Technical colleges keep asking us for a small robot arm that students can program and that their own technicians can mend. It's a three-axis desktop arm with stepper motors and a gripper, its electronics in a box beside it. It will stack and sort small objects, so whatever it holds has to stay upright through the whole move. Think 200 a year. It has to be a cheap product, both to buy and to keep going: hand tools, and spares that anyone can order.

It picks up 100 g, in pieces up to 24 mm wide. It should reach 280 mm from its turning axis, pick from the desk anywhere between 200 and 260 mm out, and sweep at least 150 degrees. The base should turn at 90 degrees a second, the other two axes at 60. Some colleges will just stand it on a desk: there it must carry the load slowly out to 200 mm without tipping. For full reach they'll accept screwing it to a board. Apart from the arm itself and the leads, the machine should turn within a 160 mm circle, and everything together should stay under 2 kg, because it gets carried between rooms. Classrooms are dry and up to 25 °C.

The colleges teach on the Arduino Uno and stock it, so it runs on one, programmed over USB. Power is the 12 V, 3 A adapter they already have, with a 5.5 x 2.1 plug. One hand must be able to cut power to everything that moves, and nothing may start by itself when power returns. We're a filament-printing shop with a drill press and hand reamers. No lathe, no mill, and no money for moulds.

**Design reasoning**

**Loads to design for**

I estimate 175 g of arm beyond the elbow and 70 g for the upper arm. With 100 g in the jaws and the upper arm level, 140 mm links load the shoulder with (0.275 x 0.14 + 0.07 x 0.07) x 9.81 = 0.43 N m. The elbow drive sees about 200 g at the wrist: 0.2 x 9.81 x 0.14 = 0.27 N m. The turning axis must resist tipping: 0.35 kg of arm and load centred about 0.225 m out gives 0.77 N m.

**1. Link length comes from the desk, not from full reach**

The shoulder is 125.5 mm up, and the wrist is 25 mm up when the jaw tips touch the desk, so the wrist drops 100.5 mm. With 120 mm links and the upper arm level, the grip would reach about 238 mm at the desk, short of 260. With 140 mm links it reaches 140 + √(140² - 100.5²) + 52.5 = 290 mm. Longer links would add torque and tip the arm sooner.

**2. All three motors stay below the shoulder**

A NEMA 17 motor weighs 280 g. At the elbow it would add 0.28 x 9.81 x 0.14 = 0.38 N m, and the shoulder would need 0.81 N m. Instead, the elbow motor turns a 40 mm crank on the shoulder axle, and a straight rod takes that motion to the forearm's tail. Between the elbow's limits of 38 and 145 degrees the rod keeps a lever of at least 40 x sin 145° = 22.9 mm.

The shoulder and elbow motors face each other from outside the turret's cheeks. The turret's body then turns within about 140 mm.

**3. One belt stage, used three times**

The motor holds 0.40 N m at 1.7 A. The drivers are set to 1 A, and without encoders I use only 70% of the torque: 0.40 / 1.7 x 0.7 = 0.16 N m, too little for direct drive. A 20-tooth bought pulley and a 90-tooth printed one give 4.5 to 1, so each joint has 0.74 N m in use and 1.06 N m at most. Printed gears would do it too, but with backlash and wear.

Each axis has its own closed 200 mm GT2 belt at 38.3 mm centres. About six teeth mesh on the small pulley, and the belt pulls 1.06 / 0.0286 = 37 N at most. Motors slide 1.2 mm each way to set tension.

**4. Levelling by linkage**

A wrist servo would add weight, a lead and one more thing to program. Two parallelograms in series hold the gripper level instead, one along the upper arm and one along the forearm, joined by triangular elbow plates. Their short sides are 32 and 25.5 mm, set at angles that keep the rods' levers above 10 mm over the whole range. They are doubled, left and right, so the rods don't twist the wrist. All rods have 140 mm centres.

**5. A turning axis that doesn't rock**

Two small radial bearings alone would sit 8.5 mm apart, centre to centre, and their play would grow about 38 times at the grip. So a 51105 thrust bearing carries the turret. To keep all its balls loaded against 0.77 N m on a 16.75 mm ball radius takes 2 x 0.77 / 0.01675 = 92 N. Six disc springs under a shoulder screw give an estimated 130 N. The nut runs down onto the screw's shoulder, so the springs set the load, not the technician's wrist. They also follow creep in the plastic: if creep and print errors take 0.4 mm, about 100 N is left, and the two turret motors' weight adds 5 N. That is little above 92 N, so this sum must be redone once the arm is weighed.

**6. Joints that survive tightening**

Shoulder, elbow and wrist turn on M6 bolts in F686 flanged bearings; the rods use F624 on M4 screws. Steel sleeves (16, 5 and 2 mm) separate the inner rings of each pair, so bolt tension bypasses the balls. The second flange of each pair has 0.5 mm under it, so the sleeve alone sets the spacing.

**7. The stand**

The base motor hangs shaft up beside the axis, its underside 2.5 mm above the desk. That is lower than the top of the 4 mm ring, so the ring is open there. Three legs carry the socket that holds the bearings. M4 nuts shut in between ring and legs take screws from below for full reach.

**8. Gripper**

Pivoting fingers would meet a 24 mm block at an angle. Here two jaws slide in a dovetail, driven by one pinion on an SG90 servo, and open to 27 mm. At 0.05 N m on a 5 mm radius each jaw gets 5 N before friction. Foam pads hold the object.

**9. Electronics, leads and stop**

A driver board plugs onto the Uno with three A4988 modules, a fuse and a 5 V servo supply (the last two aren't drawn). The stop is a rocker in the 12 V lead. It cuts steppers and servo, and the dead servo rail holds the Uno in reset, so the arm must be homed again before it moves. Three lever switches give home, each with a hard stop behind it.

With the rocker alone, the Uno would start its program afresh when power returns, and some students' programs would move the arm at once. So a relay on the driver board feeds steppers and servo, and holds itself in only while there is power. After a cut or a stop it stays off until someone presses the start button, whose stem stands 0.9 mm out of the lid. A 5.1 V Zener diode in the holding line (not drawn) makes the relay let go at 5.1 + 0.7 + 0.6 = 6.4 V at the latest, counting a second diode and the coil. That is before the servo rail dies and resets the Uno, so a short dip shouldn't restart the program either.

Motor ribbons run loose to the box. The servo lead passes the elbow in a 2.4 mm recess in the plate, clear of the upper arm's fork. A tie under the lid takes the leads' pull.

**Making**

- 21 different prints, 27 pieces an arm: at 200 a year moulds can't pay.
- PLA for the links, pulleys, stand ring and legs, and the gripper: stiff and cheap.
- PETG for the socket, turret and switch brace, which sit against or right beside motors at about 50 °C, and for the box and lid, which hold the drivers' heat.
- Links print flat, so layers run along the load.
- Bearing seats are reamed to 12.93 mm; fork and axle holes are drilled in line.
- Foam pads are laser-cut; the driver board is a two-layer board.

**Assembly and service**

1. Bolt ring, legs and socket together, with bearings, switch and base motor.
2. Lay in the thrust bearing and belt, lower the turret, and fit the centre bolt with its springs.
3. Fit the two turret motors loosely. Hang the belts while passing the axle through upper arm and crank. Tension, then tighten.
4. Add the switch brace, forearm, elbow plates, wrist, rods and gripper.
5. Stack the boards, plug in, tie the leads, close the lid.

Rods, servo and jaws come off with hand tools. The belts are closed loops, so a new shoulder or elbow belt means drawing the axle, and a new base belt means lifting the turret. The motor screws behind the large pulleys have hexagon heads, turned with a spanner from the side.

**Check against the brief**

- Reach 280 mm: met, 2 x 140 x sin 72.5° + 52.5 = 320 mm.
- Desk from 200 to 260 mm: met, from 187 mm (forearm plumb) to 290 mm.
- Sweep 150 degrees: met, 180, with the box and the stop switch moved out of the swing. Where they are drawn, the arm must pass over them.
- 100 g: drive torque is enough, 0.43 against 0.74 N m. Grip after friction is to be tested.
- Pieces 24 mm wide: met, 27 mm.
- Held upright: met by geometry; sag from play is to be tested.
- Speeds: the motors turn only 68 and 45 rpm. To be tested under load, since a lost step goes unnoticed until the next homing.
- Free-standing at 200 mm: to be tested. I estimate that at 230 mm the centre of mass is still 10 mm inside the ring's edge. Loaded at full reach it would tip unless screwed down.
- 160 mm circle: met, about 140 mm.
- Under 2 kg: 1.48 kg estimated, to be weighed.
- 12 V, 3 A: I estimate 24 W of the 36 W, to be measured. The inline socket takes the adapter's 5.5 x 2.1 plug.
- Uno and USB: met, but the Uno takes programs only while the 12 V is on and after the start button is pressed, since a dead servo rail holds it in reset.
- Stop and no self-restart: both are provided for, and must be tested on the first boards, with short dips in the power too, before any arm goes to a college. When power returns the relay stays open, so steppers and servo stay dead. Pressing start runs the Uno's program afresh, so every program should wait for a command before it homes the arm. Some students' programs won't, so hands must be clear of the arm before anyone presses it. A book laid on the lid could hold the button down, and then the arm might start by itself when power returns. So the stem must be shortened by at least 1 mm before release, to end below the lid's top; until then nothing may lie there. One hand can press the rocker, but it is drawn 129 mm from the axis, where that hand would be under the arm: it must lie outside the swing, on a longer lead if need be. There are no brakes, so the arm sinks when stopped. Whether it can then trap a finger in the linkage is to be tested; if so, it needs a balance spring.
- 25 °C rooms: to be tested. The box has no fan and may reach 50 to 65 °C inside.
- Ordinary spares and hand tools: met for bearings, belts, motors and servo; printed parts and the driver board come from us.
- Cheap: not costed. Bought parts, printing hours and spares must be priced first.

design.py (build123d, millimetres) builds the pieces and their assembly, and ends with product, the parts list, where each made piece names the folder of its shop programs. Its other words: bodies: what moves as one, the first standing still; joins: how the copies of a body hold; joints: a tree, each at 0 in the pose drawn; loops: pins that close a linkage; couples: gears, screws, belts and cables; cables: drawn only; order: each copy with the way it comes from, and how far; show: about six seconds of the product at work; beside: lies by the product; bends: pressed aside as the other moves; in_place: wound, tied or threaded where it sits; yearly: how many are made in a year; spec: the ratings, loads, sizes and flows of such a product; aside: pushed off its place meanwhile; drives: what moves each axis; tools: tool points with their payload. Part 1 of 3:

FILE: design.py
"""Three-axis desktop arm with belt drives, a servo gripper and its control box. The arm points to -x."""
import math

from build123d import *


# ---- Linkage. Angles in the arm's plane count from +x toward +z.
SHOULDER_Z = 125.5
LINK = 140                    # upper arm, forearm and all five rods
CRANK = 40                    # crank and forearm tail
LOW_LEVER = (32, 23.5)        # length and angle of the lower levelling parallelograms' short side
TOP_LEVER = (25.5, 130)       # the same of the upper ones
ARM_ANGLE = 60
CRANK_ANGLE = 22
STAND_ANGLE = 47              # where the base motor lies, seen from above
ARM_LIMITS = (43, 180)        # the first of each is the home switch
CRANK_LIMITS = (-25, 95)
BASE_SWING = 90               # to each side of the stand's middle
ARM_STOP, CRANK_STOP, BASE_STOP = 41.5, -27.5, 93   # hard stops behind the home switches
ELBOW_OPEN = 145              # widest angle between upper arm and forearm

# ---- Fits in printed pieces
SEAT_D = 12.93                # reamed press seat for F686 and F624 bearings
FLANGE_ROOM = 15.3
AXLE_HOLE = 6.1
M4_HOLE, M3_HOLE, M2_HOLE = 4.4, 3.4, 2.3
NUT_ROOM = 0.2                # over a nut's flats
LEAD_IN = 0.4
PILOTS = {2: 1.6, 2.2: 1.8, 2.5: 2}   # drilled holes of thread-forming screws
THRUST_ROOM = 0.4             # round the thrust bearing's washers, which the balls centre
FORK_PLAY = 0.25              # between a fork's bosses and the inner rings, until the bolt draws the fork in
FLANGE_FLOAT = 0.5            # under the second flange of a bearing pair, whose sleeve alone sets its depth
PIVOT_BOSS_D, PIN_BOSS_D, PIN_BOSS_H = 9.6, 8, 0.8   # printed bosses that bear on inner rings only

# ---- Bought parts
BEARING_D, BEARING_W, FLANGE_D, FLANGE_T = 13, 5, 15, 1
THRUST_BORE, THRUST_D, THRUST_H = 25, 42, 11       # 51105
SHIM_T, WASHER_T, MOTOR_WASHER_T = 1, 0.8, 0.5     # M6, M4 and M3 washers
NUTS = {3: (5.5, 2.4), 4: (7, 3.2), 5: (8, 4.7), 6: (10, 5.2)}  # across flats, height
SLEEVE_BORE, SLEEVE_D, SLEEVE_LEAD = 6.2, 11, 0.5  # the chamfer lets a bolt's tip pick up a sleeve that lies off centre
CENTRE_SHANK, CENTRE_THREAD = 35, 9.5              # ISO 7379 shoulder screw, 6 mm with an M5 end
DISC_BORE, DISC_D, DISC_T, DISC_FREE, DISCS = 6.2, 12.5, 0.35, 0.8, 6   # DIN 2093 series C, in series
MOTOR_W, MOTOR_L, MOTOR_HOLES, MOTOR_PILOT = 42.3, 38, 31, 22   # NEMA 17
FRONT_CAP_L, REAR_CAP_L = 9, 10
SHAFT_D, SHAFT_L, SHAFT_FLAT = 5, 24, 2
MOTOR_SOCKET_Z, MOTOR_PLUG_X = -32, 28.3
MOTOR_PLUG_PITCH, MOTOR_PLUG_WAYS = 2, 6           # JST PH; one winding lies between ways 1 and 4, the other between 3 and 6
MOTOR_SLIDE = 1.2             # each way, to tension the belt
MOTOR_SEAT_T, MOTOR_PLATE_T = 3, 5   # under the washers of the arm's motors and of the base motor
SWITCH_T, SWITCH_HOLES, SWITCH_TRIP = 5.8, 6.5, 7.2  # thickness, hole pitch, holes to the pressed lever

# ---- GT2 belt stages
BELT_PITCH, BELT_TEETH, BELT_W, BELT_BACK = 2, 100, 6, 0.63
PITCH_LINE = 0.254            # above the pulleys' tips
BIG_TEETH, SMALL_TEETH = 90, 20
BELT_CENTRES = 38.3
BIG_R, SMALL_R = (n * BELT_PITCH / math.tau for n in (BIG_TEETH, SMALL_TEETH))
RATIO = BIG_TEETH / SMALL_TEETH
SMALL_HUB_D, SMALL_HUB_L, SMALL_FACE = 16, 7.5, 7

# ---- Stand; its x points to the base motor
RING_R, RING_SIDE, RING_INNER, RING_T, RING_GAP = 49.5, 18, 39, 4, 26
LEG_ANGLES = (90, 180, 270)
LEG_W, FOOT_TOP, LEG_FLANGE_T = 35, 8.5, 7
FOOT_SCREW, LEG_SCREW = (44.5, 13.8), (25, 12.7)
FOOT_SPOT = 0.3               # spot face under a foot screw
FIXING_R, FIXING_NUT_Z, FIXING_DEPTH = 44.25, 2.4, 7.4   # an M4 nut under each leg, for a screw that comes up through the bench
LEG_NUT_ROOF = 2.3
SOCKET_Z, SOCKET_DECK, SOCKET_TOP = 38.5, 43.5, 52
BASE_MOTOR_Z = 40.5           # its face: a motor of up to 40 mm hangs clear of the bench
SOCKET_LOW, SOCKET_HIGH = (33.5, 16.5), (26.5, 13)   # corners of its octagons
THRUST_Z, BOSS_TOP = 45, 50
BASE_PULLEY_Z, BASE_BELT_Z = 53, 57
BASE_SWITCH = (35, 28, 55.5)
BASE_SCREW = (8, 15)
BASE_SCREW_SINK, BASE_NUT_SINK, CENTRE_NUT_SINK = 3, 5.6, 4
STOP_LUG_R, STOP_LUG_HALF, STOP_LUG_TOP = 25.5, 12, 55.5      # outer radius, half angle, height
SPANNER_BAY = 50              # half angle of the socket's opening round the base motor's screws

# ---- Turret; its origin lies on the shoulder axis
FLOOR_Z, FLOOR_T = 65, 7
CHEEK_IN, CHEEK_OUT, CHEEK_HALF = 22, 27, 21
LUG_R = 8
AXLE_L, AXLE_SPOT = 60, 1.5   # the axle, and the spot face under its head
BRACE_T, BRACE_SCREW_Z, BRACE_BAR, BRACE_PILOT_L = 3, -34, (-38, -31), 8
EAR_T, EAR_TOP = 4.5, -21     # the brace's ends, on the cheeks
HEEL_Z, HEEL_Y = -10.5, 0.5   # where the upper arm's heel lands on the brace
SWITCH_POST_T = 4.5
BELT_Y = 16.5

# ---- Across the arm, from its middle plane
ARM_HALF, ARM_NEAR, FORK_IN = 12.5, 5, 7
FORE_HALF = 6
PULLEY_T = CHEEK_IN - SHIM_T - FLANGE_T - ARM_HALF
CRANK_IN = ARM_NEAR + SHIM_T
DRIVE_ROD_T = BEARING_W
DRIVE_ROD_IN = CRANK_IN - PIN_BOSS_H - DRIVE_ROD_T
TAIL_IN = PIN_BOSS_H - DRIVE_ROD_IN
PLATE_IN, PLATE_T = ARM_HALF + SHIM_T, 6
TOP_LUG_Y, LOW_LUG_Y = PLATE_IN + PLATE_T, 29.5
ROD_T = 6
LOW_LUG_WALL, TOP_LUG_WALL = 3.2, PLATE_T - NUTS[4][1]   # over the sunk nuts

# ---- Links
ARM_NUT_SINK, CRANK_NUT_SINK = 6, 3
HUB_R, HUB_SCREW_R, HUB_KEY, HUB_KEY_H = 16.5, 11.5, 16.5, 1
PULLEY_SCREW_SINK = 2
ARM_DEPTH, FORK_DEPTH, FORK_END = 24, 16, 125
FLARE = (97, 113)
ARM_WALL, RUNG_PITCH, RUNG_T, FIRST_RUNG = 3, 18, 4, 21
FORE_DEPTH, WRIST_DEPTH, FORE_RAIL = 19.6, 9, 2.7
WINDOW_FIRST, WINDOW_PITCH, WINDOW_L = 14, 19.7, 13.5
EYE_R = 9.8                   # to the flats of an octagonal eye
ROD_W, ROD_BEVEL, ROD_KINK = 10, 2.4, (114, 11.3)
CRANK_HALF = 8
PLATE_HUB, LEAD_WAY = 11.5, 2.4   # rear flat of an elbow plate's hub, and the depth of the servo lead's way behind it
TAIL_SPOT = 1                 # spot face under the tail pin's head
ARM_SWITCH, CRANK_SWITCH = (34, 10.8, 15.5), (24, CRANK_HALF, -4.7)  # along its link, the link's half depth, y

# ---- Wrist and gripper; origin on the wrist axis
WRIST_BOTTOM, LEDGE_Z, DECK_Z = -8, -2, 8
WRIST_SPOT_Y = 14
GRIPPER_SCREW = (-26, 14)
GRIPPER_NUT_ROOF = 1.6
GRIP_X, GRIP_Z = -52.5, -1    # the servo's axis, and the level from which the gripper's heights count
HOUSING_HALF = (17, 27)
DOVETAIL_TOP, DOVETAIL_HALF, JAW_HALF, SLIDE_PLAY = 1.3, 11.9, 10, 0.25
JAW_FACE, JAW_END, JAW_TIP_Z, JAW_BODY_Z = 2.5, 31, -24, -9.5
PAD_W, PAD_H, PAD_T, PAD_R = 19, 11, 2, 1
JAW_STROKE = 13
MODULE, PINION_TEETH, PINION_SHIFT, BACKLASH = 1, 10, 0.3, 0.25   # the racks take all the backlash
ADDENDUM, DEDENDUM = 0.85, 1.1                                    # stub teeth, with tips a bead wide
RACK_BACK, RACK_BEVEL, RACK_LEAD = 9, 1.2, 1
RACK_ROOM = (0.7, 1.2)                                            # over and under a rack in the other jaw's slot
GUIDE_W, GUIDE_PLAY = 3.6, 0.2                                    # the posts between the jaws that hold the racks in mesh
GEAR_TOP, GEAR_BOTTOM = -1.7, -7.5
SERVO_L, SERVO_W, SERVO_OFFSET, SERVO_HOLES, SERVO_TAB_T = 22.5, 12.2, 5.4, 27.8, 2.4   # SG90
SERVO_H, SERVO_SEAMS = 18.4, (3.6, 14.6)   # its bottom cover's face and the seams of its case, from the tabs
SPLINE_D, SPLINE_ROOT, SPLINE_TEETH, SPLINE_TIP = 4.8, 4.4, 21, -3.4
PINION_BORE, PINION_TOP = 4.6, -0.5   # the spline's teeth cut their own grooves in it
JAW_RATE = math.radians(MODULE * PINION_TEETH / 2)   # mm a degree

# ---- Control box; its -y end has the sockets
BOX_AT, BOX_ANGLE = (55.5, -169.5), -26.5
BOX_W, BOX_L, BOX_H, BOX_WALL, LID_T = 62, 80, 41, 2, 3
LID_SCREW_IN, LID_PILOT_L = 2.5, 8.5
LID_CORNER_R, LID_EDGE_R, VENT_FLARE = 2, 1.5, 0.6
VENT_L, VENT_W, VENT_PITCH, VENTS = 45, 3.2, 10, 5
NOTCH_W, NOTCH_L = 10, 13.5
BUNDLE_X, BUNDLE_Y, TIE_W = (-4, 4), (27.2, 36.6), 2.5   # the leads where a tie holds them under the lid
BOARD_L, BOARD_W, BOARD_T, BOARD_R = 68.6, 53.3, 1.6, 1   # Arduino Uno R3
BOARD_Z = 5.2
USB_OUT, USB_Y, JACK_Y = 6.2, 38.1, 7.6
BOARD_HOLES = [(14, 2.5), (15.3, 50.7), (66.1, 7.6), (66.1, 35.5)]
PIN_PITCH, STRIP_H, SPACER_H = 2.54, 8.5, 3
HEADERS = [(27.94, 2.54, 8), (50.8, 2.54, 6), (18.8, 50.8, 10), (45.72, 50.8, 8)]   # first pin and count
SHIELD_Z = BOARD_T + STRIP_H + SPACER_H
DRIVERS = [(17.8, 26.65), (41, 15.9), (41, 37.5)]              # base, shoulder, elbow
DRIVER_ROWS = 12.7
MOTOR_HEADERS = [(x + 11.2, y) for x, y in DRIVERS]
SWITCH_HEADERS = [(58.5, 44.5), (58.5, 37), (64.3, 36.4)]
SERVO_HEADER, TERMINAL = (64.3, 44.5), (59.8, 11.5)
RELAY, START_BUTTON = (21.5, 9.8), (4.8, 22)
START_STEM_D, START_H, START_ROOM = 3.5, 25, 1.2               # the button's stem comes up through the lid
STOP_L, STOP_W, STOP_H, STOP_SLEEVE = 44, 20, 13, 4            # the stop switch in the supply lead

UP = (Align.CENTER, Align.CENTER, Align.MIN)
DOWN = (Align.CENTER, Align.CENTER, Align.MAX)
FLIP = Rot(180, 0, 0)
SIDES = (-1, 1)               # near, far


def polar(r, angle, start=(0, 0)):
    return start[0] + r * math.cos(math.radians(angle)), start[1] + r * math.sin(math.radians(angle))


def side(point, y, angle=0):
    """A frame in the arm's plane whose z points to -y."""
    return Pos(point[0], y, point[1]) * Rot(90, 0, 0) * Rot(0, 0, angle)


def outward(point, s, y, angle=0):
    """The same, y from the middle on side s, with its z pointing away from the middle."""
    return side(point, s * y, angle) * (FLIP if s > 0 else Location())


def trip_point(switch, angle, along=0, across=0):
    """A point of a home switch that lies under its link, from the shoulder axis."""
    return polar(switch[1] + SWITCH_TRIP - across, angle - 90, polar(switch[0] + along, angle))


SHOULDER = (0, SHOULDER_Z)
ELBOW = polar(LINK, ARM_ANGLE, SHOULDER)
WRIST = polar(-LINK, CRANK_ANGLE, ELBOW)
CRANK_PIN, TAIL_PIN = (polar(CRANK, CRANK_ANGLE, p) for p in (SHOULDER, ELBOW))
TURRET_PIN, REAR_PIN = (polar(*LOW_LEVER, p) for p in (SHOULDER, ELBOW))
FRONT_PIN, WRIST_PIN = (polar(*TOP_LEVER, p) for p in (ELBOW, WRIST))
MOTOR_AXIS = (0, SHOULDER_Z - BELT_CENTRES)
MOTOR_SCREWS = [(a * MOTOR_HOLES / 2, b * MOTOR_HOLES / 2) for a in SIDES for b in SIDES]
BRACE_SCREWS = [Pos(CHEEK_HALF, s * (CHEEK_IN + CHEEK_OUT) / 2, BRACE_SCREW_Z) * Rot(0, 90, 0) for s in SIDES]
HUB_SCREWS = [Rot(0, 0, 45 + 90 * k) * Pos(HUB_SCREW_R, 0) for k in range(4)]
BASE_SCREWS = [Pos(a * BASE_SCREW[0], b * BASE_SCREW[1]) for a in SIDES for b in SIDES]
LEG_NUTS = [Pos(LEG_SCREW[0], s * LEG_SCREW[1], SOCKET_Z - LEG_NUT_ROOF) * FLIP for s in SIDES]
GRIPPER_NUTS = [Pos(GRIPPER_SCREW[0], s * GRIPPER_SCREW[1], GRIP_Z + LEDGE_Z - GRIPPER_NUT_ROOF) * FLIP for s in SIDES]
CENTRE_HEAD_Z = FLOOR_Z + FLOOR_T - CENTRE_NUT_SINK - CENTRE_SHANK
DISC_FITTED = (SOCKET_Z - FLANGE_T - SHIM_T - CENTRE_HEAD_Z) / DISCS
LID_SCREWS = [(a * (BOX_W / 2 - LID_SCREW_IN), b * (BOX_L / 2 - LID_SCREW_IN)) for a in SIDES for b in SIDES]
SERVO_SCREWS = [(GRIP_X + SERVO_OFFSET + s * SERVO_HOLES / 2, 0) for s in SIDES]
SERVO_PILOT_L = (DECK_Z - DOVETAIL_TOP - SLIDE_PLAY, DECK_Z - LEDGE_Z)   # through the dovetail's roof, and through the whole housing
SWITCH_SCREWS = [Pos(s * SWITCH_HOLES / 2, 0) for s in SIDES]
ON_BASE_SWITCH = Location(Plane(BASE_SWITCH, x_dir=(0, 0, 1), z_dir=(0, -1, 0)))
ON_ARM_SWITCH = side(trip_point(ARM_SWITCH, ARM_LIMITS[0]), ARM_SWITCH[2], ARM_LIMITS[0])
ON_CRANK_SWITCH = side(trip_point(CRANK_SWITCH, CRANK_LIMITS[0]), CRANK_SWITCH[2], CRANK_LIMITS[0])
ON_BOARD = Pos(BOARD_W / 2, USB_OUT - BOX_L / 2, BOARD_Z) * Rot(0, 0, 90)


# ---------------------------------------------------------------- features that the pieces share
def prism(points, low, high, plane=Plane.XY, mode=Mode.ADD):
    """A polygon on a plane, from low to high along the plane's normal."""
    outline = Face(Wire.make_polygon([(*p, low) for p in points]))
    return extrude(plane * outline, amount=high - low, dir=plane.z_dir, mode=mode)


def block(x, y, z, mode=Mode.ADD):
    """A box between two values on each axis."""
    with Locations((sum(x) / 2, sum(y) / 2, sum(z) / 2)):
        Box(abs(x[1] - x[0]), abs(y[1] - y[0]), abs(z[1] - z[0]), mode=mode)


def turned(points, at=Location(), mode=Mode.ADD):
    """A profile of radii and heights, revolved about the frame's z."""
    solid = Solid.revolve(Face(Wire.make_polygon([(r, 0, z) for r, z in points])), 360, Axis.Z)
    add(solid.moved(at), mode=mode)


def bore(places, d, depth, lead=0):
    """Holes from each frame's origin down its -z."""
    mouth = [(d / 2 + lead, 0), (d / 2, -lead)] if lead else [(d / 2, 0)]
    for at in places:
        turned([(0, 0), *mouth, (d / 2, -depth), (0, -depth)], at, Mode.SUBTRACT)


def nut_pocket(places, size, depth):
    for at in places:
        prism([polar((NUTS[size][0] + NUT_ROOM) / math.sqrt(3), 30 + 60 * k) for k in range(6)], -depth, 0, Plane(at), Mode.SUBTRACT)


def nut_trap(places, size, reach):
    """A closed slot for the nut at each frame, which slides in from -x."""
    corner = (NUTS[size][0] + NUT_ROOM) / math.sqrt(3)
    end = [polar(corner, a) for a in (-60, 0, 60)]
    for at in places:
        prism([(-reach, end[0][1]), *end, (-reach, end[2][1])], 0, NUTS[size][1] + NUT_ROOM, Plane(at), Mode.SUBTRACT)


def boss(at, d, height):
    """A low cone on a face, whose flank leads a bearing in."""
    turned([(0, 0), (d / 2 + height, 0), (d / 2, height), (0, height)], at)


def fork_boss(at, s):
    """On the inner face of a fork's arm: the far one places the link, the near one stands off by the play."""
    boss(at, PIVOT_BOSS_D, SHIM_T - (FORK_PLAY if s < 0 else 0))


def bearing_seat(at, sunk=FLANGE_T):
    """The seat of a flanged bearing whose flange stops on a shoulder this far below the face."""
    mouth = [(FLANGE_ROOM / 2, 0), (FLANGE_ROOM / 2, -sunk)] if sunk else []
    end = -sunk - BEARING_W
    turned([(0, 0), *mouth, (SEAT_D / 2 + LEAD_IN, -sunk), (SEAT_D / 2, -sunk - LEAD_IN), (SEAT_D / 2, end), (0, end)], at, Mode.SUBTRACT)


def slots(places, d, depth):
    """Slots along each frame's x, in which a motor slides."""
    for at in places:
        with BuildSketch() as slot:
            SlotCenterToCenter(2 * MOTOR_SLIDE, d)
        extrude(slot.face().moved(at), amount=depth, dir=-Plane(at).z_dir, mode=Mode.SUBTRACT)


def motor_seat(at, thickness):
    """NEMA 17 face; the frame lies on the side of the screw heads."""
    slots([at], MOTOR_PILOT + 0.4, thickness)
    slots([at * Pos(*p) for p in MOTOR_SCREWS], M3_HOLE, thickness)


def drilled(places, d, depth):
    """Blind holes that end in the drill's point."""
    for at in places:
        turned([(0, 0), (d / 2, 0), (d / 2, -depth), (0, -depth - 0.3 * d)], at, Mode.SUBTRACT)


def sector(radii, heights, middle, half, mode=Mode.ADD):
    """Part of a ring about z."""
    section = Face(Wire.make_polygon([(radii[a], 0, heights[b]) for a, b in ((0, 0), (1, 0), (1, 1), (0, 1))]))
    revolve(Rot(0, 0, middle - half) * section, Axis.Z, 2 * half, mode=mode)


def octagon(flats, centre=(0, 0), angle=0):
    """Corners of an octagon with a flat toward the angle."""
    return [polar(flats / math.cos(math.pi / 8), angle + 22.5 + 45 * k, centre) for k in range(8)]


def clipped(a, b):
    """Corners of a square of half width a whose sides are 2 b long."""
    return [(a, -b), (a, b), (b, a), (-b, a), (-a, b), (-a, -b), (-b, -a), (b, -a)]


def bevelled(points, low, high, bevel):
    """A prism along z with its top edges chamfered."""
    with BuildPart() as slab:
        prism(points, low, high)
        chamfer(slab.faces().sort_by(Axis.Z)[-1].edges(), bevel)
    return slab.part


def toothed_disc(teeth, phase=0):
    """The outline of a GT2 pulley."""
    tips = teeth * BELT_PITCH / math.tau - PITCH_LINE
    with BuildSketch() as disc:
        Circle(tips)
        with PolarLocations(tips - 0.17, teeth, phase):
            Circle(0.6, mode=Mode.SUBTRACT)
    return disc.sketch


def hub_fixings(pulley_face, inner_face, nut_depth, thickness):
    """Key pocket, screw holes and nut pockets for an arm pulley."""
    prism(octagon(HUB_KEY / 2 + 0.15), -HUB_KEY_H - 0.5, 0, Plane(pulley_face), Mode.SUBTRACT)
    bore([inner_face * p for p in HUB_SCREWS], M3_HOLE, thickness)
    nut_pocket([inner_face * p for p in HUB_SCREWS], 3, nut_depth)


def rod_lug(inner_face, thickness, nut_depth=NUTS[4][1]):
    """A close hole for an M4 screw, with its nut sunk in the inner face and a boss for the rod's bearing on the outer."""
    boss(inner_face * FLIP * Pos(0, 0, thickness), PIN_BOSS_D, PIN_BOSS_H)
    bore([inner_face], M4_HOLE - 0.2, thickness + PIN_BOSS_H)
    nut_pocket([inner_face], 4, nut_depth)


# ---------------------------------------------------------------- stand
def make_base_ring():
    corner = RING_R + RING_SIDE
    inner = corner - 11
    half = [(corner - RING_GAP - 1.6, RING_GAP), (corner - RING_GAP - 1.6, RING_GAP + 1.6), (RING_SIDE, RING_R), (-RING_SIDE, RING_R), (-RING_R, RING_SIDE)]
    hole = [(-RING_INNER, inner - RING_INNER), (RING_INNER - inner, RING_INNER), (inner - RING_INNER, RING_INNER), (inner - RING_GAP, RING_GAP)]
    mirrored = lambda points: [(x, -y) for x, y in reversed(points)]
    screws = [Rot(0, 0, a) * Pos(FOOT_SCREW[0], s * FOOT_SCREW[1]) * FLIP for a in LEG_ANGLES for s in SIDES]
    with BuildPart() as ring:
        add(bevelled(half + mirrored(half) + mirrored(hole) + hole, 0, RING_T, 0.5))
        bore(screws, M4_HOLE, RING_T)
        nut_pocket(screws, 4, NUTS[4][1])
        fixings = [Rot(0, 0, a) * Pos(FIXING_R, 0, RING_T) for a in LEG_ANGLES]
        bore([at * Pos(0, 0, -RING_T) * FLIP for at in fixings], M4_HOLE, RING_T, LEAD_IN)
        nut_pocket(fixings, 4, RING_T - FIXING_NUT_Z)
    return ring.part


def make_leg():
    knee, shoulder = (45, FOOT_TOP), (SOCKET_LOW[0] - 1, SOCKET_Z)
    flange = SOCKET_Z - LEG_FLANGE_T
    profile = [(RING_INNER, RING_T), (RING_R, RING_T), (RING_R, FOOT_TOP - 0.8), (RING_R - 0.8, FOOT_TOP), knee, shoulder,
               (19, SOCKET_Z), (19, flange), (30.2, flange), (RING_INNER, FOOT_TOP)]
    slope = Vector(shoulder[0] - knee[0], 0, shoulder[1] - knee[1])
    with BuildPart() as leg:
        prism(profile, -LEG_W / 2, LEG_W / 2, Plane.XZ)
        for s in SIDES:  # bevels along the slope
            edge = Face(Wire.make_polygon([(knee[0] + dx, s * (LEG_W / 2 + dy), knee[1]) for dx, dy in ((-1.6, 0), (0, -1.5), (0, 0))]))
            extrude(edge, amount=slope.length, dir=slope.normalized(), mode=Mode.SUBTRACT)
        feet = [Pos(FOOT_SCREW[0], s * FOOT_SCREW[1], FOOT_TOP - FOOT_SPOT) for s in SIDES]
        bore(feet, M4_HOLE - 0.2, FOOT_TOP - RING_T)
        bore([at * FLIP for at in feet], 8, 15)
        bore([Pos(LEG_SCREW[0], s * LEG_SCREW[1], SOCKET_Z) for s in SIDES], M4_HOLE - 0.2, LEG_FLANGE_T)
        nut_trap(LEG_NUTS, 4, LEG_SCREW[0] - 19)
        sole = Pos(FIXING_R, 0, RING_T) * FLIP  # it shuts the fixing nut in, and leaves room for the screw's tip
        nut_pocket([sole], 4, FIXING_NUT_Z + NUTS[4][1] + NUT_ROOM - RING_T)
        bore([sole], M4_HOLE, FIXING_DEPTH - RING_T)
    return leg.part


def make_socket():
    plate_end, plate_half = BELT_CENTRES + MOTOR_W / 2, 21.5
    post_x, post_y, post_z = BASE_SWITCH
    screws = [Rot(0, 0, a) * Pos(LEG_SCREW[0], s * LEG_SCREW[1], SOCKET_DECK) for a in LEG_ANGLES for s in SIDES]
    plate_top, thrust_r = BASE_MOTOR_Z + MOTOR_PLATE_T, (THRUST_D + THRUST_ROOM) / 2
    with BuildPart() as socket:
        prism(clipped(*SOCKET_LOW), SOCKET_Z, SOCKET_DECK)
        loft([Face(Wire.make_polygon([(*p, z) for p in clipped(*size)])) for size, z in ((SOCKET_LOW, SOCKET_DECK), (SOCKET_HIGH, SOCKET_TOP))], ruled=True)
        sector((thrust_r, plate_end), (plate_top, SOCKET_TOP), 0, SPANNER_BAY, Mode.SUBTRACT)
        # motor plate, with a wing and a post for the home switch
        prism([(20, -plate_half), (plate_end - 3.5, -plate_half), (plate_end, 3.5 - plate_half), (plate_end, plate_half - 3.5), (plate_end - 3.5, plate_half),
               (post_x + 14, plate_half), (post_x + 4, SOCKET_LOW[0]), (27.5, SOCKET_LOW[0]), (20, 26)], SOCKET_Z, plate_top)
        # the recess that lifts the motor
        for start, half in ((BELT_CENTRES - plate_half - MOTOR_SLIDE, plate_half), (21, SOCKET_LOW[0])):
            block((start, plate_end), (-half, half), (SOCKET_Z, BASE_MOTOR_Z), Mode.SUBTRACT)
        block((post_x - 5, post_x + 4), (post_y, post_y + SWITCH_POST_T), (plate_top, post_z + 7.5))
        bore([ON_BASE_SWITCH * p for p in SWITCH_SCREWS], PILOTS[2], SWITCH_POST_T)
        # seat of the 51105 thrust bearing round the boss of the two radial bearings
        bore([Pos(0, 0, SOCKET_TOP)], 2 * thrust_r, SOCKET_TOP - THRUST_Z, LEAD_IN)
        sector((thrust_r + 0.8, STOP_LUG_R), (SOCKET_TOP, STOP_LUG_TOP), 180, STOP_LUG_HALF)  # hard stop
        turned([(0, THRUST_Z), (11, THRUST_Z), (11, BOSS_TOP - 0.5), (10.5, BOSS_TOP), (0, BOSS_TOP)])
        bearing_seat(Pos(0, 0, BOSS_TOP), 0)
        bearing_seat(Pos(0, 0, SOCKET_Z) * FLIP, 0)
        bore([Pos(0, 0, BOSS_TOP)], SEAT_D, BOSS_TOP - SOCKET_Z)
        bore(screws, M4_HOLE, SOCKET_DECK - SOCKET_Z)
        bore([at * FLIP for at in screws], 7.6, 10)
        for at, s in zip(screws, 3 * SIDES):  # the counterbores open toward the corners, without a knife edge
            prism([(0, -3.8), (10, -3.8), (10, 3.8), (0, 3.8)], 3.5, 10, Plane(at * Rot(0, 0, s * 22.5)), Mode.SUBTRACT)
        motor_seat(Pos(BELT_CENTRES, 0, plate_top), MOTOR_PLATE_T)
    return socket.part


def make_base_pulley():
    top, seat = FLOOR_Z - BASE_PULLEY_Z, THRUST_Z + THRUST_H - BASE_PULLEY_Z
    cam = BASE_SWITCH[0] - SWITCH_TRIP
    with BuildPart() as pulley:
        extrude(toothed_disc(BIG_TEETH, (STAND_ANGLE + 180) % (360 / BIG_TEETH)), amount=top)
        prism([(-15, 18), (-21, cam), (-28, cam), (-28, cam - 5), (-23, 11)], top - 4, top)  # cam of the home switch
        # recess and spigot for the thrust bearing
        spigot = (THRUST_BORE - THRUST_ROOM) / 2
        turned([(spigot - LEAD_IN, 0), (THRUST_D / 2 + 0.5, 0), (THRUST_D / 2 + 0.5, seat), (spigot, seat), (spigot, LEAD_IN)], mode=Mode.SUBTRACT)
        sector((THRUST_D / 2, STOP_LUG_R + 0.5), (0, seat), 180, BASE_STOP + STOP_LUG_HALF, Mode.SUBTRACT)  # for the socket's stop lug
        bore([Pos(0, 0, top)], AXLE_HOLE, top, LEAD_IN)
        bore([Pos(0, 0, top) * p for p in BASE_SCREWS], M3_HOLE, top - seat)
        nut_pocket([Pos(0, 0, seat) * p * FLIP for p in BASE_SCREWS], 3, BASE_NUT_SINK)
    return pulley.part


# ---------------------------------------------------------------- turret
def make_turret():
    bottom = FLOOR_Z - SHOULDER_Z
    floor = bottom + FLOOR_T
    seat, upper = CHEEK_OUT - MOTOR_SEAT_T, MOTOR_HOLES / 2 - BELT_CENTRES
    pin = polar(*LOW_LEVER)
    lug = octagon(LUG_R, pin, LOW_LEVER[1] - 6)
    cheek = [(-CHEEK_HALF, bottom), (CHEEK_HALF, bottom), (CHEEK_HALF, -4), lug[6], lug[7], lug[0], lug[1], lug[2], (1, 9.3), (-8.5, 9.3), (-CHEEK_HALF, -2.5)]
    toe = [(-33.5, bottom), (-CHEEK_HALF, bottom), (-CHEEK_HALF, floor + 5), (-26, floor - 0.5), (-27.5, floor + 0.5), (-30.5, floor + 0.5), (-33.5, floor - 2.5)]
    with BuildPart() as turret:
        prism([(-30, bottom), (CHEEK_HALF, bottom), (CHEEK_HALF, floor), (-25, floor), (-30, bottom + 2)], -CHEEK_IN, CHEEK_IN, Plane.XZ)
        for s in SIDES:
            prism(cheek, *sorted((s * CHEEK_IN, s * CHEEK_OUT)), Plane.XZ)
            prism(toe, *sorted((s * 17, s * CHEEK_OUT)), Plane.XZ)
        for s in SIDES:
            turned([(0, 0), (7.3, 0), (4.8, LOW_LUG_Y - CHEEK_OUT), (0, LOW_LUG_Y - CHEEK_OUT)], outward(pin, s, CHEEK_OUT))
            rod_lug(outward(pin, s, CHEEK_IN) * FLIP, LOW_LUG_Y - CHEEK_IN, LOW_LUG_Y - CHEEK_IN - LOW_LUG_WALL)
            fork_boss(outward((0, 0), s, CHEEK_IN) * FLIP, s)
            bore([outward((0, 0), s, CHEEK_OUT)], AXLE_HOLE, CHEEK_OUT, LEAD_IN)
            motor_seat(outward((0, -BELT_CENTRES), s, CHEEK_IN, 90) * FLIP, CHEEK_OUT - CHEEK_IN)
            for end in SIDES:  # bays in which a spanner reaches the upper motor screws behind the pulley
                bay = [(s * CHEEK_IN, upper - 7.5), (s * seat, upper - 7.5), (s * seat, upper + 7), (s * CHEEK_IN, upper + 9)]
                prism(bay, *sorted((end * 7, end * CHEEK_HALF)), Plane.YZ, Mode.SUBTRACT)
        drilled(BRACE_SCREWS, PILOTS[2.5], BRACE_PILOT_L)
        block((CHEEK_HALF, CHEEK_HALF + BRACE_T), (HEEL_Y - 2, ARM_HALF), (bottom, floor))  # under the brace's foot
        bore([outward((0, 0), 1, CHEEK_OUT)], 10.6, AXLE_SPOT)
        # troughs for the lower motor screws and their key
        slots([outward((s * MOTOR_HOLES / 2, upper - MOTOR_HOLES), 1, seat, 90) for s in SIDES], 7.4, 2 * seat)
        # centre bolt with its sunk nut, and the screws of the base pulley
        bore([Pos(0, 0, bottom) * FLIP], AXLE_HOLE, FLOOR_T, LEAD_IN)
        nut_pocket([Pos(0, 0, floor)], 5, CENTRE_NUT_SINK)
        bore([Pos(0, 0, floor) * p for p in BASE_SCREWS], M3_HOLE, FLOOR_T)
        bore([Pos(0, 0, floor) * p for p in BASE_SCREWS], 6, BASE_SCREW_SINK)
    return turret.part


def make_switch_brace():
    front, rear, (low, high) = CHEEK_HALF, CHEEK_HALF + BRACE_T, BRACE_BAR
    head = [trip_point(ARM_SWITCH, ARM_LIMITS[0], *p) for p in ((7, -3.5), (7, 4.5), (-11, 4.5))]
    fin = [trip_point(CRANK_SWITCH, CRANK_LIMITS[0], *p) for p in ((7, 3), (-6.5, 3), (-6.5, -3.5))]
    nose = [polar(CRANK_HALF, CRANK_STOP - 90, polar(r, CRANK_STOP)) for r in (39, 34)]
    post_y, fin_y, floor = ARM_SWITCH[2] - SWITCH_T, CRANK_SWITCH[2], FLOOR_Z + FLOOR_T - SHOULDER_Z
    with BuildPart() as brace:
        block((front - 3, front), (0.15 - CHEEK_IN, CHEEK_IN - 0.15), BRACE_BAR)  # locates between the cheeks
        block((front, rear), (-CHEEK_OUT, CHEEK_OUT), BRACE_BAR)
        for s in SIDES:
            block((front, front + EAR_T), (s * (CHEEK_IN - 1), s * CHEEK_OUT), BRACE_BAR)
            block((front, front + EAR_T), (s * (CHEEK_OUT - MOTOR_SEAT_T), s * CHEEK_OUT), (high, EAR_TOP))
        prism([(front, low), (rear, low), (rear, high), (35.5, -25), (35.5, 3.7), *head, (head[2][0], HEEL_Z - 2), (front, HEEL_Z - 2)], -post_y, SWITCH_POST_T - post_y, Plane.XZ)
        prism([(front, low), (rear, low), (rear, -26), *fin], -fin_y - SWITCH_POST_T, -fin_y, Plane.XZ)
        # hard stops: a column on the turret's floor for the upper arm's heel, and a nose for the crank
        prism([(front - 1.5, floor), (rear, floor), (rear, HEEL_Z), (front - 3, HEEL_Z), (front - 3, low), (front - 1.5, low - 3)], -post_y, -HEEL_Y, Plane.XZ)
        prism([(front, low), (rear, low), (nose[0][0], nose[0][1] - 2), *nose, (front + 1.5, high), (front, high)], CRANK_IN + 0.5, ARM_HALF, Plane.XZ)
        bore([ON_ARM_SWITCH * p * Pos(0, 0, SWITCH_T) * FLIP for p in SWITCH_SCREWS], PILOTS[2], SWITCH_POST_T)
        bore([ON_CRANK_SWITCH * p for p in SWITCH_SCREWS], PILOTS[2], SWITCH_POST_T)
        bore([p * FLIP for p in BRACE_SCREWS], 2.8, EAR_T)
    return brace.part


def make_arm_pulley():
    outer = Pos(0, 0, PULLEY_T)
    with BuildPart() as pulley:
        extrude(toothed_disc(BIG_TEETH, (90 - ARM_ANGLE) % (360 / BIG_TEETH)), amount=PULLEY_T)
        with BuildSketch():
            Circle(23)
            Circle(14, mode=Mode.SUBTRACT)
            with PolarLocations(0, 4):
                Polygon((0, 0), polar(30, -18), polar(30, 18), align=None, mode=Mode.INTERSECT)
        extrude(amount=PULLEY_T, mode=Mode.SUBTRACT)
        add(bevelled(octagon(HUB_KEY / 2), 0, HUB_KEY_H, 0.3).moved(FLIP))
        bearing_seat(outer, 0)
        bore([outer], SEAT_D, PULLEY_T + HUB_KEY_H)
        bore([outer * p for p in HUB_SCREWS], M3_HOLE, PULLEY_T)
        bore([outer * p for p in HUB_SCREWS], 6, PULLEY_SCREW_SINK)
    return pulley.part


# ---------------------------------------------------------------- links: x along the link, z across the arm toward -y
def make_upper_arm():
    root, tip = ARM_DEPTH / 2, FORK_DEPTH / 2
    end = octagon(tip, (LINK, 0))
    plan = [(-20, -ARM_HALF), (LINK + 10, -ARM_HALF), (LINK + 10, ARM_HALF), (FLARE[1], ARM_HALF), (FLARE[0], ARM_NEAR), (-20, ARM_NEAR)]
    far, near = ARM_WALL - ARM_HALF, ARM_NEAR - ARM_WALL
    with BuildPart() as arm:
        prism([(0, -root), (FORK_END, -tip), end[6], end[7], end[0], end[1], (FORK_END, tip), (0, root)], -ARM_HALF, ARM_HALF)
        prism([polar(HUB_R, 45 * k) for k in range(8)], -ARM_HALF, ARM_NEAR)
        prism(plan, -20, 20, Plane.XZ, Mode.INTERSECT)
        prism([(10, HEEL_Z), (22.5, HEEL_Z), (23.5, -5), (16, 8), (10, 0)], -ARM_HALF, -HEEL_Y, Plane(Rot(0, 0, -ARM_STOP)))  # heel of the hard stop
        for k in range(4):
            start = FIRST_RUNG + k * RUNG_PITCH + RUNG_T / 2
            block((start, start + RUNG_PITCH - RUNG_T), (-20, 20), (far, near), Mode.SUBTRACT)
        last = FIRST_RUNG + 4 * RUNG_PITCH + RUNG_T / 2
        prism([(last, far), (FLARE[1] - 4, far), (FLARE[1] - 4, FORK_IN - 1), (FLARE[1] - 6, FORK_IN - 1), (FLARE[0] + 1, near), (last, near)], -20, 20, Plane.XZ, Mode.SUBTRACT)
        prism([(FLARE[1] - 0.5, -FORK_IN), (LINK + tip - 0.6, -FORK_IN), (LINK + tip + 1, -FORK_IN - 1.6), (LINK + tip + 1, FORK_IN + 1.6),
               (LINK + tip - 0.6, FORK_IN), (FLARE[1] - 0.5, FORK_IN)], -20, 20, Plane.XZ, Mode.SUBTRACT)
        fork_boss(Pos(LINK, 0, FORK_IN) * FLIP, -1)
        fork_boss(Pos(LINK, 0, -FORK_IN), 1)
        bore([Pos(LINK, 0, ARM_HALF), Pos(LINK, 0, -ARM_HALF) * FLIP], AXLE_HOLE, ARM_HALF, LEAD_IN)
        bearing_seat(Pos(0, 0, ARM_NEAR), FLANGE_T + FLANGE_FLOAT)
        bore([Pos(0, 0, ARM_NEAR)], SEAT_D, ARM_NEAR + ARM_HALF)
        hub_fixings(Pos(0, 0, -ARM_HALF) * FLIP, Pos(0, 0, ARM_NEAR), ARM_NUT_SINK, ARM_NEAR + ARM_HALF)
    return arm.part


def make_crank():
    end = octagon(CRANK_HALF, (CRANK, 0))
    inner = Pos(0, 0, CRANK_IN) * FLIP
    with BuildPart() as crank:
        prism([polar(HUB_R, 45 * k) for k in range(8)], CRANK_IN, ARM_HALF)
        prism([(0, -CRANK_HALF), end[6], end[7], end[0], end[1], (0, CRANK_HALF)], CRANK_IN, ARM_HALF)
        bearing_seat(inner, FLANGE_T + FLANGE_FLOAT)
        hub_fixings(Pos(0, 0, ARM_HALF), inner, CRANK_NUT_SINK, ARM_HALF - CRANK_IN)
        rod_lug(Pos(CRANK, 0, ARM_HALF), ARM_HALF - CRANK_IN)
    return crank.part


def make_forearm():
    """Origin on the elbow; the wrist lies toward -x, the tail toward +x."""
    half = lambda x: WRIST_DEPTH / 2 + (FORE_DEPTH - WRIST_DEPTH) / 2 * (x + LINK) / LINK
    hub, tail = octagon(FORE_DEPTH / 2), octagon(7, (CRANK, 0))
    with BuildPart() as forearm:
        prism([(-LINK, -half(-LINK)), (0, -half(0)), hub[6], hub[7], hub[0], hub[1], (0, half(0)), (-LINK, half(-LINK))], -FORE_HALF, FORE_HALF)
        prism(octagon(EYE_R, (-LINK, 0)), -FORE_HALF, FORE_HALF)
        prism([hub[6], tail[6], tail[7], tail[0], tail[1], hub[1]], -FORE_HALF, -TAIL_IN)
        with BuildSketch() as windows:
            for k in range(6):
                a = WINDOW_FIRST + k * WINDOW_PITCH - LINK
                Polygon(*[(x, s * (half(x) - FORE_RAIL)) for x, s in ((a, -1), (a + WINDOW_L, -1), (a + WINDOW_L, 1), (a, 1))], align=None)
            fillet(windows.vertices(), 0.8)
        extrude(amount=FORE_HALF, both=True, mode=Mode.SUBTRACT)
        for x in (0, -LINK):
            bearing_seat(Pos(x, 0, FORE_HALF))
            bearing_seat(Pos(x, 0, -FORE_HALF) * FLIP, FLANGE_T + FLANGE_FLOAT)
        boss(Pos(CRANK, 0, -TAIL_IN), PIN_BOSS_D, PIN_BOSS_H)
        bore([Pos(CRANK, 0, -FORE_HALF) * FLIP], M4_HOLE - 0.2, FORE_HALF + DRIVE_ROD_IN)
        bore([Pos(CRANK, 0, -FORE_HALF) * FLIP], 7.4, TAIL_SPOT)
    return forearm.part


def rod(kink, thickness, sunk):
    """A rod with a bearing in each eye; its bar runs over the kink."""
    first, second = math.degrees(math.atan2(kink[1], kink[0])), math.degrees(math.atan2(-kink[1], LINK - kink[0]))
    mitre = ROD_W / 2 / math.cos(math.radians(first - second) / 2)
    edge = lambda s: [polar(s * ROD_W / 2, first + 90), *([polar(s * mitre, (first + second) / 2 + 90, kink)] if kink[1] else []), polar(s * ROD_W / 2, second + 90, (LINK, 0))]
    with BuildPart() as bar:
        add(bevelled(edge(-1) + edge(1)[::-1], 0, thickness, ROD_BEVEL))
        for x, angle in ((0, first), (LINK, second)):
            add(bevelled(octagon(EYE_R, (x, 0), angle), 0, thickness, 0.6))
            bearing_seat(Pos(x, 0, thickness), sunk)
    return bar.part


def make_drive_rod():
    return rod((LINK / 2, 0), DRIVE_ROD_T, FLANGE_T)


def make_left_rod():
    return rod(ROD_KINK, ROD_T, FLANGE_T + 1)


def make_right_rod():
    with BuildPart() as bar:
        add(make_left_rod())
        mirror(about=Plane.XZ, mode=Mode.REPLACE)
    return bar.part


def make_near_elbow_plate():
    rear, front = polar(*LOW_LEVER), polar(*TOP_LEVER)
    r, f = octagon(LUG_R, rear), octagon(LUG_R, front)
    outline = [(-12.5, -4.5), (-7, -11), (6, -11), (PLATE_HUB, -4.5), (PLATE_HUB, 1.5), (15, r[5][1]), r[6], r[7], r[0], r[1], (23, r[1][1]), (14, 25.5), (-10.5, 25.5),
               f[1], f[2], f[3], f[4], f[5], (-12.5, 7)]
    top = LOW_LUG_Y - PLATE_IN
    with BuildPart() as plate:
        add(bevelled(outline, 0, PLATE_T, 2))
        loft([Face(Wire.make_polygon([(*p, z) for p in octagon(flats, rear)])) for flats, z in ((LUG_R, PLATE_T - 2), (LUG_R - 0.3, top - 2), (5.5, top))], ruled=True)
        prism([(rear[0] - 11.5, PLATE_T - 2), (rear[0] - 6, PLATE_T - 2), (rear[0] - 6, top - 3), (rear[0] - 7.5, top - 3), (rear[0] - 11.5, PLATE_T)], -rear[1] - 4.5, -rear[1] + 4.5, Plane.XZ)
        bearing_seat(Pos(0, 0, PLATE_T), FLANGE_T + 1)
        rod_lug(Pos(*front) * FLIP, PLATE_T)
        rod_lug(Pos(*rear) * FLIP, top, top - LOW_LUG_WALL)
        # the servo lead's way, where the upper arm's fork swings past the inner face
        block((PLATE_HUB, rear[0] + LUG_R), (0, rear[1]), (0, LEAD_WAY), Mode.SUBTRACT)
    return plate.part


def make_far_elbow_plate():
    with BuildPart() as plate:
        add(make_near_elbow_plate())
        mirror(about=Plane.XZ, mode=Mode.REPLACE)
    return plate.part


# ---------------------------------------------------------------- wrist and gripper
def make_wrist_block():
    pin = polar(*TOP_LEVER)
    lug = octagon(6.5, pin)
    wall = [(-12, WRIST_BOTTOM), (7.5, WRIST_BOTTOM), (13.5, 0.5), (13.5, 6), (-1.5, 21), (-8, 21), (-12, DECK_Z)]
    ear = [(-19.5, DECK_Z), (-7, DECK_Z), (-7, 21), lug[1], lug[2], lug[3], lug[4], lug[5]]
    screws = [Pos(GRIPPER_SCREW[0], s * GRIPPER_SCREW[1], WRIST_BOTTOM) * FLIP for s in SIDES]
    with BuildPart() as wrist:
        prism([(-32, 2 - TOP_LUG_Y), (-30, -TOP_LUG_Y), (-19.5, -TOP_LUG_Y), (-19.5, TOP_LUG_Y), (-30, TOP_LUG_Y), (-32, TOP_LUG_Y - 2)], WRIST_BOTTOM, GRIP_Z + LEDGE_Z)
        block((-19.5, -11.5), (-TOP_LUG_Y, TOP_LUG_Y), (WRIST_BOTTOM, DECK_Z))
        for s in SIDES:
            prism(wall, *sorted((s * FORK_IN, s * TOP_LUG_Y)), Plane.XZ)
            prism(ear, *sorted((s * PLATE_IN, s * TOP_LUG_Y)), Plane.XZ)
        for s in SIDES:
            prism([(-6.5, s * TOP_LUG_Y), (13.5, s * 11), (13.5, s * TOP_LUG_Y)], WRIST_BOTTOM, 22, mode=Mode.SUBTRACT)
            prism([(12.9, s * FORK_IN), (13.5, s * FORK_IN), (13.5, s * (FORK_IN + 0.6))], WRIST_BOTTOM, 22, mode=Mode.SUBTRACT)
            fork_boss(outward((0, 0), s, FORK_IN) * FLIP, s)
            bore([outward((0, 0), s, WRIST_SPOT_Y)], AXLE_HOLE, WRIST_SPOT_Y, LEAD_IN)
            rod_lug(outward(pin, s, PLATE_IN) * FLIP, PLATE_T)
        bore([outward((0, 0), 1, TOP_LUG_Y)], 11, TOP_LUG_Y - WRIST_SPOT_Y)
        nut_pocket([outward((0, 0), -1, TOP_LUG_Y)], 6, TOP_LUG_Y - WRIST_SPOT_Y)
        bore(screws, M3_HOLE, GRIP_Z + LEDGE_Z - WRIST_BOTTOM)
        nut_trap(GRIPPER_NUTS, 3, GRIPPER_SCREW[0] + 32)
    return wrist.part

def make_gripper_housing():
    front, rear, half = GRIP_X - HOUSING_HALF[0], GRIP_X + HOUSING_HALF[0], HOUSING_HALF[1]
    wide, narrow, roof = DOVETAIL_HALF + SLIDE_PLAY, JAW_HALF + SLIDE_PLAY, DOVETAIL_TOP + SLIDE_PLAY
    with BuildPart() as housing:
        with BuildSketch(Plane.XY.offset(LEDGE_Z)):
            with BuildLine():
                Polyline((front, 0), (front, half - 1), (front + 1, half), (rear, half))
                RadiusArc((rear, half), (rear + 8, TOP_LUG_Y), -9)
                Polyline((rear + 8, TOP_LUG_Y), (-22.2, TOP_LUG_Y), (-19.7, TOP_LUG_Y - 2.5), (-19.7, 0))
                mirror(about=Plane.XZ)
            make_face()
        extrude(amount=DECK_Z - LEDGE_Z)
        chamfer(housing.faces().sort_by(Axis.Z)[-1].edges(), 0.5)
        groove = [(narrow + 0.35, LEDGE_Z), (narrow + 0.35, LEDGE_Z + 0.5), (wide, DOVETAIL_TOP - 0.5), (wide, roof)]
        prism([(GRIP_X + x, z) for x, z in groove] + [(GRIP_X - x, z) for x, z in groove[::-1]], -half, half, Plane.XZ, Mode.SUBTRACT)
        with Locations((GRIP_X + SERVO_OFFSET, 0, roof)):  # SG90 window
            Box(SERVO_L + 0.4, SERVO_W + 0.4, DECK_Z - roof, align=UP, mode=Mode.SUBTRACT)
        # a post behind each rack, opposite the mesh, with a lip that carries the rack's bevel
        back, lip = RACK_BACK + GUIDE_PLAY, GEAR_BOTTOM - GUIDE_PLAY / 2
        post = [(wide, roof), (back + 1, roof), (back + 1, GEAR_TOP + 1), (back, GEAR_TOP), (back, lip + RACK_BEVEL), (back - RACK_BEVEL, lip), (back - RACK_BEVEL, lip - 1),
                (back + 1.6, lip - 1), (wide, LEDGE_Z)]
        for s in SIDES:
            prism([(GRIP_X + s * x, z) for x, z in post], -GUIDE_W / 2, GUIDE_W / 2, Plane.XZ)
        for p, depth in zip(SERVO_SCREWS, SERVO_PILOT_L):
            bore([Pos(*p, DECK_Z)], PILOTS[2], depth)
        bore([Pos(GRIPPER_SCREW[0], s * GRIPPER_SCREW[1], DECK_Z) for s in SIDES], M3_HOLE, DECK_Z - LEDGE_Z)
    return housing.part


def make_jaw():
    """The near jaw, with its origin on the servo's axis."""
    pitch, line = math.pi * MODULE, MODULE * (PINION_TEETH / 2 + PINION_SHIFT)
    flank = math.tan(math.radians(20))
    tooth = [(line + h * MODULE, s * (pitch / 4 - BACKLASH / 2 + h * MODULE * flank)) for h, s in ((DEDENDUM, -1), (-ADDENDUM, -1), (-ADDENDUM, 1), (DEDENDUM, 1))]
    teeth = [(x, y + (k + 0.5) * pitch) for k in range(-1, 6) for x, y in tooth]
    tip, finger, roof, floor = teeth[-1][1], -JAW_FACE - 4.5, GEAR_TOP + RACK_ROOM[0], GEAR_BOTTOM - RACK_ROOM[1]
    with BuildPart() as jaw:
        dovetail = [(JAW_HALF, JAW_TIP_Z), (JAW_HALF, LEDGE_Z), (DOVETAIL_HALF, DOVETAIL_TOP - 0.5), (DOVETAIL_HALF, DOVETAIL_TOP)]
        prism(dovetail + [(-x, z) for x, z in dovetail[::-1]], JAW_FACE, JAW_END, Plane.XZ)
        # the cove under the slide, and a deeper scoop between its two ribs
        for half, start, knee, foot in ((JAW_HALF, (-JAW_END, JAW_BODY_Z - 1.5), (-13.5, -13.6), (finger, JAW_TIP_Z + 2)),
                                        (JAW_HALF - 2, (-JAW_END, JAW_BODY_Z), (-12.5, -11.5), (finger, JAW_TIP_Z + 6))):
            with BuildSketch(Plane.YZ):
                with BuildLine():
                    Line(start, (-21, start[1]))
                    ThreePointArc((-21, start[1]), knee, foot)
                    Polyline(foot, (finger, JAW_TIP_Z), (-JAW_END, JAW_TIP_Z), start)
                make_face()
            extrude(amount=half, both=True, mode=Mode.SUBTRACT)
        # room for pinion, servo and the other jaw's rack
        bore([Pos(0, 0, DOVETAIL_TOP)], 2 * line + 3 * MODULE, DOVETAIL_TOP - floor)
        mouth, end = -JAW_FACE - RACK_LEAD, -tip - 1.5
        block((-DOVETAIL_HALF, DOVETAIL_HALF), (mouth, 0), (roof, DOVETAIL_TOP), Mode.SUBTRACT)
        slot = [(end, floor), (mouth, floor), (-JAW_FACE, floor - RACK_LEAD), (-JAW_FACE, roof), (mouth, roof + RACK_LEAD), (mouth - RACK_LEAD, roof), (end, roof)]
        prism(slot, -DOVETAIL_HALF, 1.4 * MODULE - line, Plane.YZ, Mode.SUBTRACT)
        # the rack, with a chamfered tip and a bevel that runs on the guide's lip
        prism([(RACK_BACK, -8), (RACK_BACK, tip - RACK_LEAD), (RACK_BACK - RACK_LEAD, tip), *teeth[::-1], (teeth[0][0], -8)], GEAR_BOTTOM, GEAR_TOP)
        for z, way in ((GEAR_BOTTOM, 1), (GEAR_TOP, -1)):
            prism([(tip - RACK_LEAD, z), (tip, z), (tip, z + way * RACK_LEAD)], 0, RACK_BACK, Plane.YZ, Mode.SUBTRACT)
        prism([(RACK_BACK - RACK_BEVEL, GEAR_BOTTOM), (RACK_BACK, GEAR_BOTTOM), (RACK_BACK, GEAR_BOTTOM + RACK_BEVEL)], -tip, JAW_FACE, Plane.XZ, Mode.SUBTRACT)
    return jaw.part


def make_jaw_pad():
    with BuildPart() as pad:
        with BuildSketch():
            RectangleRounded(PAD_W, PAD_H, PAD_R)
        extrude(amount=PAD_T)
    return pad.part


def make_pinion():
    pitch_r, pressure = MODULE * PINION_TEETH / 2, math.radians(20)
    base, tip, root = pitch_r * math.cos(pressure), pitch_r + MODULE * (ADDENDUM + PINION_SHIFT), pitch_r - MODULE * (DEDENDUM - PINION_SHIFT)
    involute = lambda r: math.tan(math.acos(base / r)) - math.acos(base / r)
    thickness = MODULE * (math.pi / 2 + 2 * PINION_SHIFT * math.tan(pressure))
    half = lambda r: math.degrees(thickness / 2 / pitch_r + involute(pitch_r) - involute(r))
    radii = [base + (tip - base) * t for t in (0, 0.1, 0.3, 0.6, 1)]
    step = 360 / PINION_TEETH
    with BuildPart() as pinion:
        with BuildSketch(Plane.XY.offset(GEAR_BOTTOM)):
            with BuildLine():
                for a in (k * step for k in range(PINION_TEETH)):
                    for s in SIDES:
                        Line(polar(root, a + s * half(base)), polar(base, a + s * half(base)))
                        Spline(*[polar(r, a + s * half(r)) for r in radii])
                    Line(polar(tip, a - half(tip)), polar(tip, a + half(tip)))
                    Line(polar(root, a + half(base)), polar(root, a + step - half(base)))
            make_face()
        extrude(amount=GEAR_TOP - GEAR_BOTTOM)
        turned([(0, GEAR_TOP), (root - 0.1, GEAR_TOP), (root - 0.1, PINION_TOP), (0, PINION_TOP)])
        bore([Pos(0, 0, PINION_TOP)], PINION_BORE, PINION_TOP - SPLINE_TIP, 0.3)  # for the SG90's spline, whose end seats on the floor
        bore([Pos(0, 0, GEAR_BOTTOM) * FLIP], M2_HOLE, 5)
        bore([Pos(0, 0, GEAR_BOTTOM) * FLIP], 4.4, SPLINE_TIP - 2 - GEAR_BOTTOM)
    return pinion.part


# ---------------------------------------------------------------- control box
def make_box():
    usb, jack = (BOARD_W / 2 - y for y in (USB_Y, JACK_Y))
    front, sill = (-BOX_L / 2, BOX_WALL - BOX_L / 2), BOARD_Z + 0.8
    with BuildPart() as box:
        Box(BOX_W, BOX_L, BOX_H, align=UP)
        with Locations((0, 0, BOX_WALL)):
            Box(BOX_W - 2 * BOX_WALL, BOX_L - 2 * BOX_WALL, BOX_H, align=UP, mode=Mode.SUBTRACT)
        with Locations(*LID_SCREWS):
            Box(4, 4, BOX_H, align=UP)
        drilled([Pos(*p, BOX_H) for p in LID_SCREWS], PILOTS[2], LID_PILOT_L)
        with Locations(*[ON_BOARD * Pos(*p) for p in BOARD_HOLES]):
            Cylinder(2.8, BOARD_Z - 1, align=DOWN)
        bore([ON_BOARD * Pos(*p) for p in BOARD_HOLES], PILOTS[2.2], BOARD_Z)
        block((usb - 8.5, usb + 8.5), front, (sill, sill + 12), Mode.SUBTRACT)
        block((jack - 8.3, jack + 5), front, (sill, sill + 17), Mode.SUBTRACT)
        bore([outward((0, 28), 1, BOX_L / 2)], 18, BOX_WALL, 0.8)
    return box.part


def make_lid():
    with BuildPart() as lid:
        with BuildSketch():
            RectangleRounded(BOX_W, BOX_L, LID_CORNER_R)
        extrude(amount=LID_T)
        fillet(lid.faces().sort_by(Axis.Z)[-1].edges(), LID_EDGE_R)
        with BuildSketch():
            with GridLocations(0, VENT_PITCH, 1, VENTS):
                SlotOverall(VENT_L, VENT_W)
            with Locations((0, BOX_L / 2)):
                RectangleRounded(NOTCH_W, 2 * NOTCH_L, 1)
        extrude(amount=LID_T, mode=Mode.SUBTRACT)
        chamfer([edge for vent in lid.faces().sort_by(Axis.Z)[-1].inner_wires() for edge in vent.edges()], VENT_FLARE)
        bore([Pos(*p, LID_T) for p in LID_SCREWS], M2_HOLE, LID_T, 2 - M2_HOLE / 2)
        bore([Pos(BOARD_W / 2 - START_BUTTON[1], START_BUTTON[0] + USB_OUT - BOX_L / 2, LID_T)], START_STEM_D + START_ROOM, LID_T, 1)
    return lid.part


def make_driver_board():
    with BuildPart() as board:
        with BuildSketch():
            with Locations((BOARD_L / 2, BOARD_W / 2)):
                RectangleRounded(BOARD_L, BOARD_W, BOARD_R)
        extrude(amount=BOARD_T)
    return board.part


# ---------------------------------------------------------------- bought: fasteners and bearings
def shank(d, length):
    return [(0, -length), (0.38 * d, -length), (d / 2, 0.12 * d - length), (d / 2, 0)]


def hexagon(flats):
    return [polar(flats / math.sqrt(3), 60 * k) for k in range(6)]


def cross_recess(d, top):
    for x, y in ((0.52 * d, 0.11 * d), (0.11 * d, 0.52 * d)):
        block((-x, x), (-y, y), (top - 0.4 * d, top), Mode.SUBTRACT)


def make_cap_screw(d, length):
    head, key = {3: (5.5, 2.5), 4: (7, 3), 6: (10, 5)}[d]
    with BuildPart() as screw:
        turned([*shank(d, length), (head / 2, 0), (head / 2, 0.9 * d), (0.45 * head, d), (0, d)])
        prism(hexagon(key), 0.45 * d, d, mode=Mode.SUBTRACT)
    return screw.part


def make_shoulder_screw():
    with BuildPart() as screw:
        turned([*[(r, z - CENTRE_SHANK) for r, z in shank(5, CENTRE_THREAD)], (2.99, -CENTRE_SHANK), (2.99, 0), (5, 0), (5, 4), (4.5, 4.5), (0, 4.5)])
        prism(hexagon(3), 2, 4.5, mode=Mode.SUBTRACT)
    return screw.part


def make_button_screw(length):
    with BuildPart() as screw:
        turned([*shank(3, length), (2.85, 0), (2.85, 0.25), (2.6, 0.66), (2, 1.25), (1.3, 1.65), (0, 1.65)])
        prism(hexagon(2), 0.5, 1.65, mode=Mode.SUBTRACT)
    return screw.part


def make_hex_screw(length):
    with BuildPart() as screw:
        prism(hexagon(NUTS[3][0]), 0, 2)
        turned([(0, 0), (2.75, 0), (3.6, 0.68), (3.6, 1.32), (2.75, 2), (0, 2)], mode=Mode.INTERSECT)
        turned([*shank(3, length), (0, 0)])
    return screw.part


def make_pan_screw(d, length, pointed=True):
    head, high = (1.9 * d, 0.83 * d) if pointed else (5.6, 2.4)
    stem = [(0, -length), (0.1 * d, -length), (d / 2, 0.8 * d - length), (d / 2, 0)] if pointed else shank(d, length)
    with BuildPart() as screw:
        turned([*stem, (head / 2, 0), (head / 2, 0.5 * high), (0.44 * head, 0.8 * high), (0.33 * head, high), (0, high)])
        cross_recess(d, high)
    return screw.part


def make_countersunk_screw(length):
    with BuildPart() as screw:
        turned([(0, -length), (0.1, -length), (1, 2.4 - length), (1, -1), (2, 0), (0, 0)])
        cross_recess(2, 0)
    return screw.part


def make_set_screw():
    with BuildPart() as screw:
        turned([*shank(3, 5), (0, 0)])
        prism(hexagon(1.5), -1.6, 0, mode=Mode.SUBTRACT)
    return screw.part
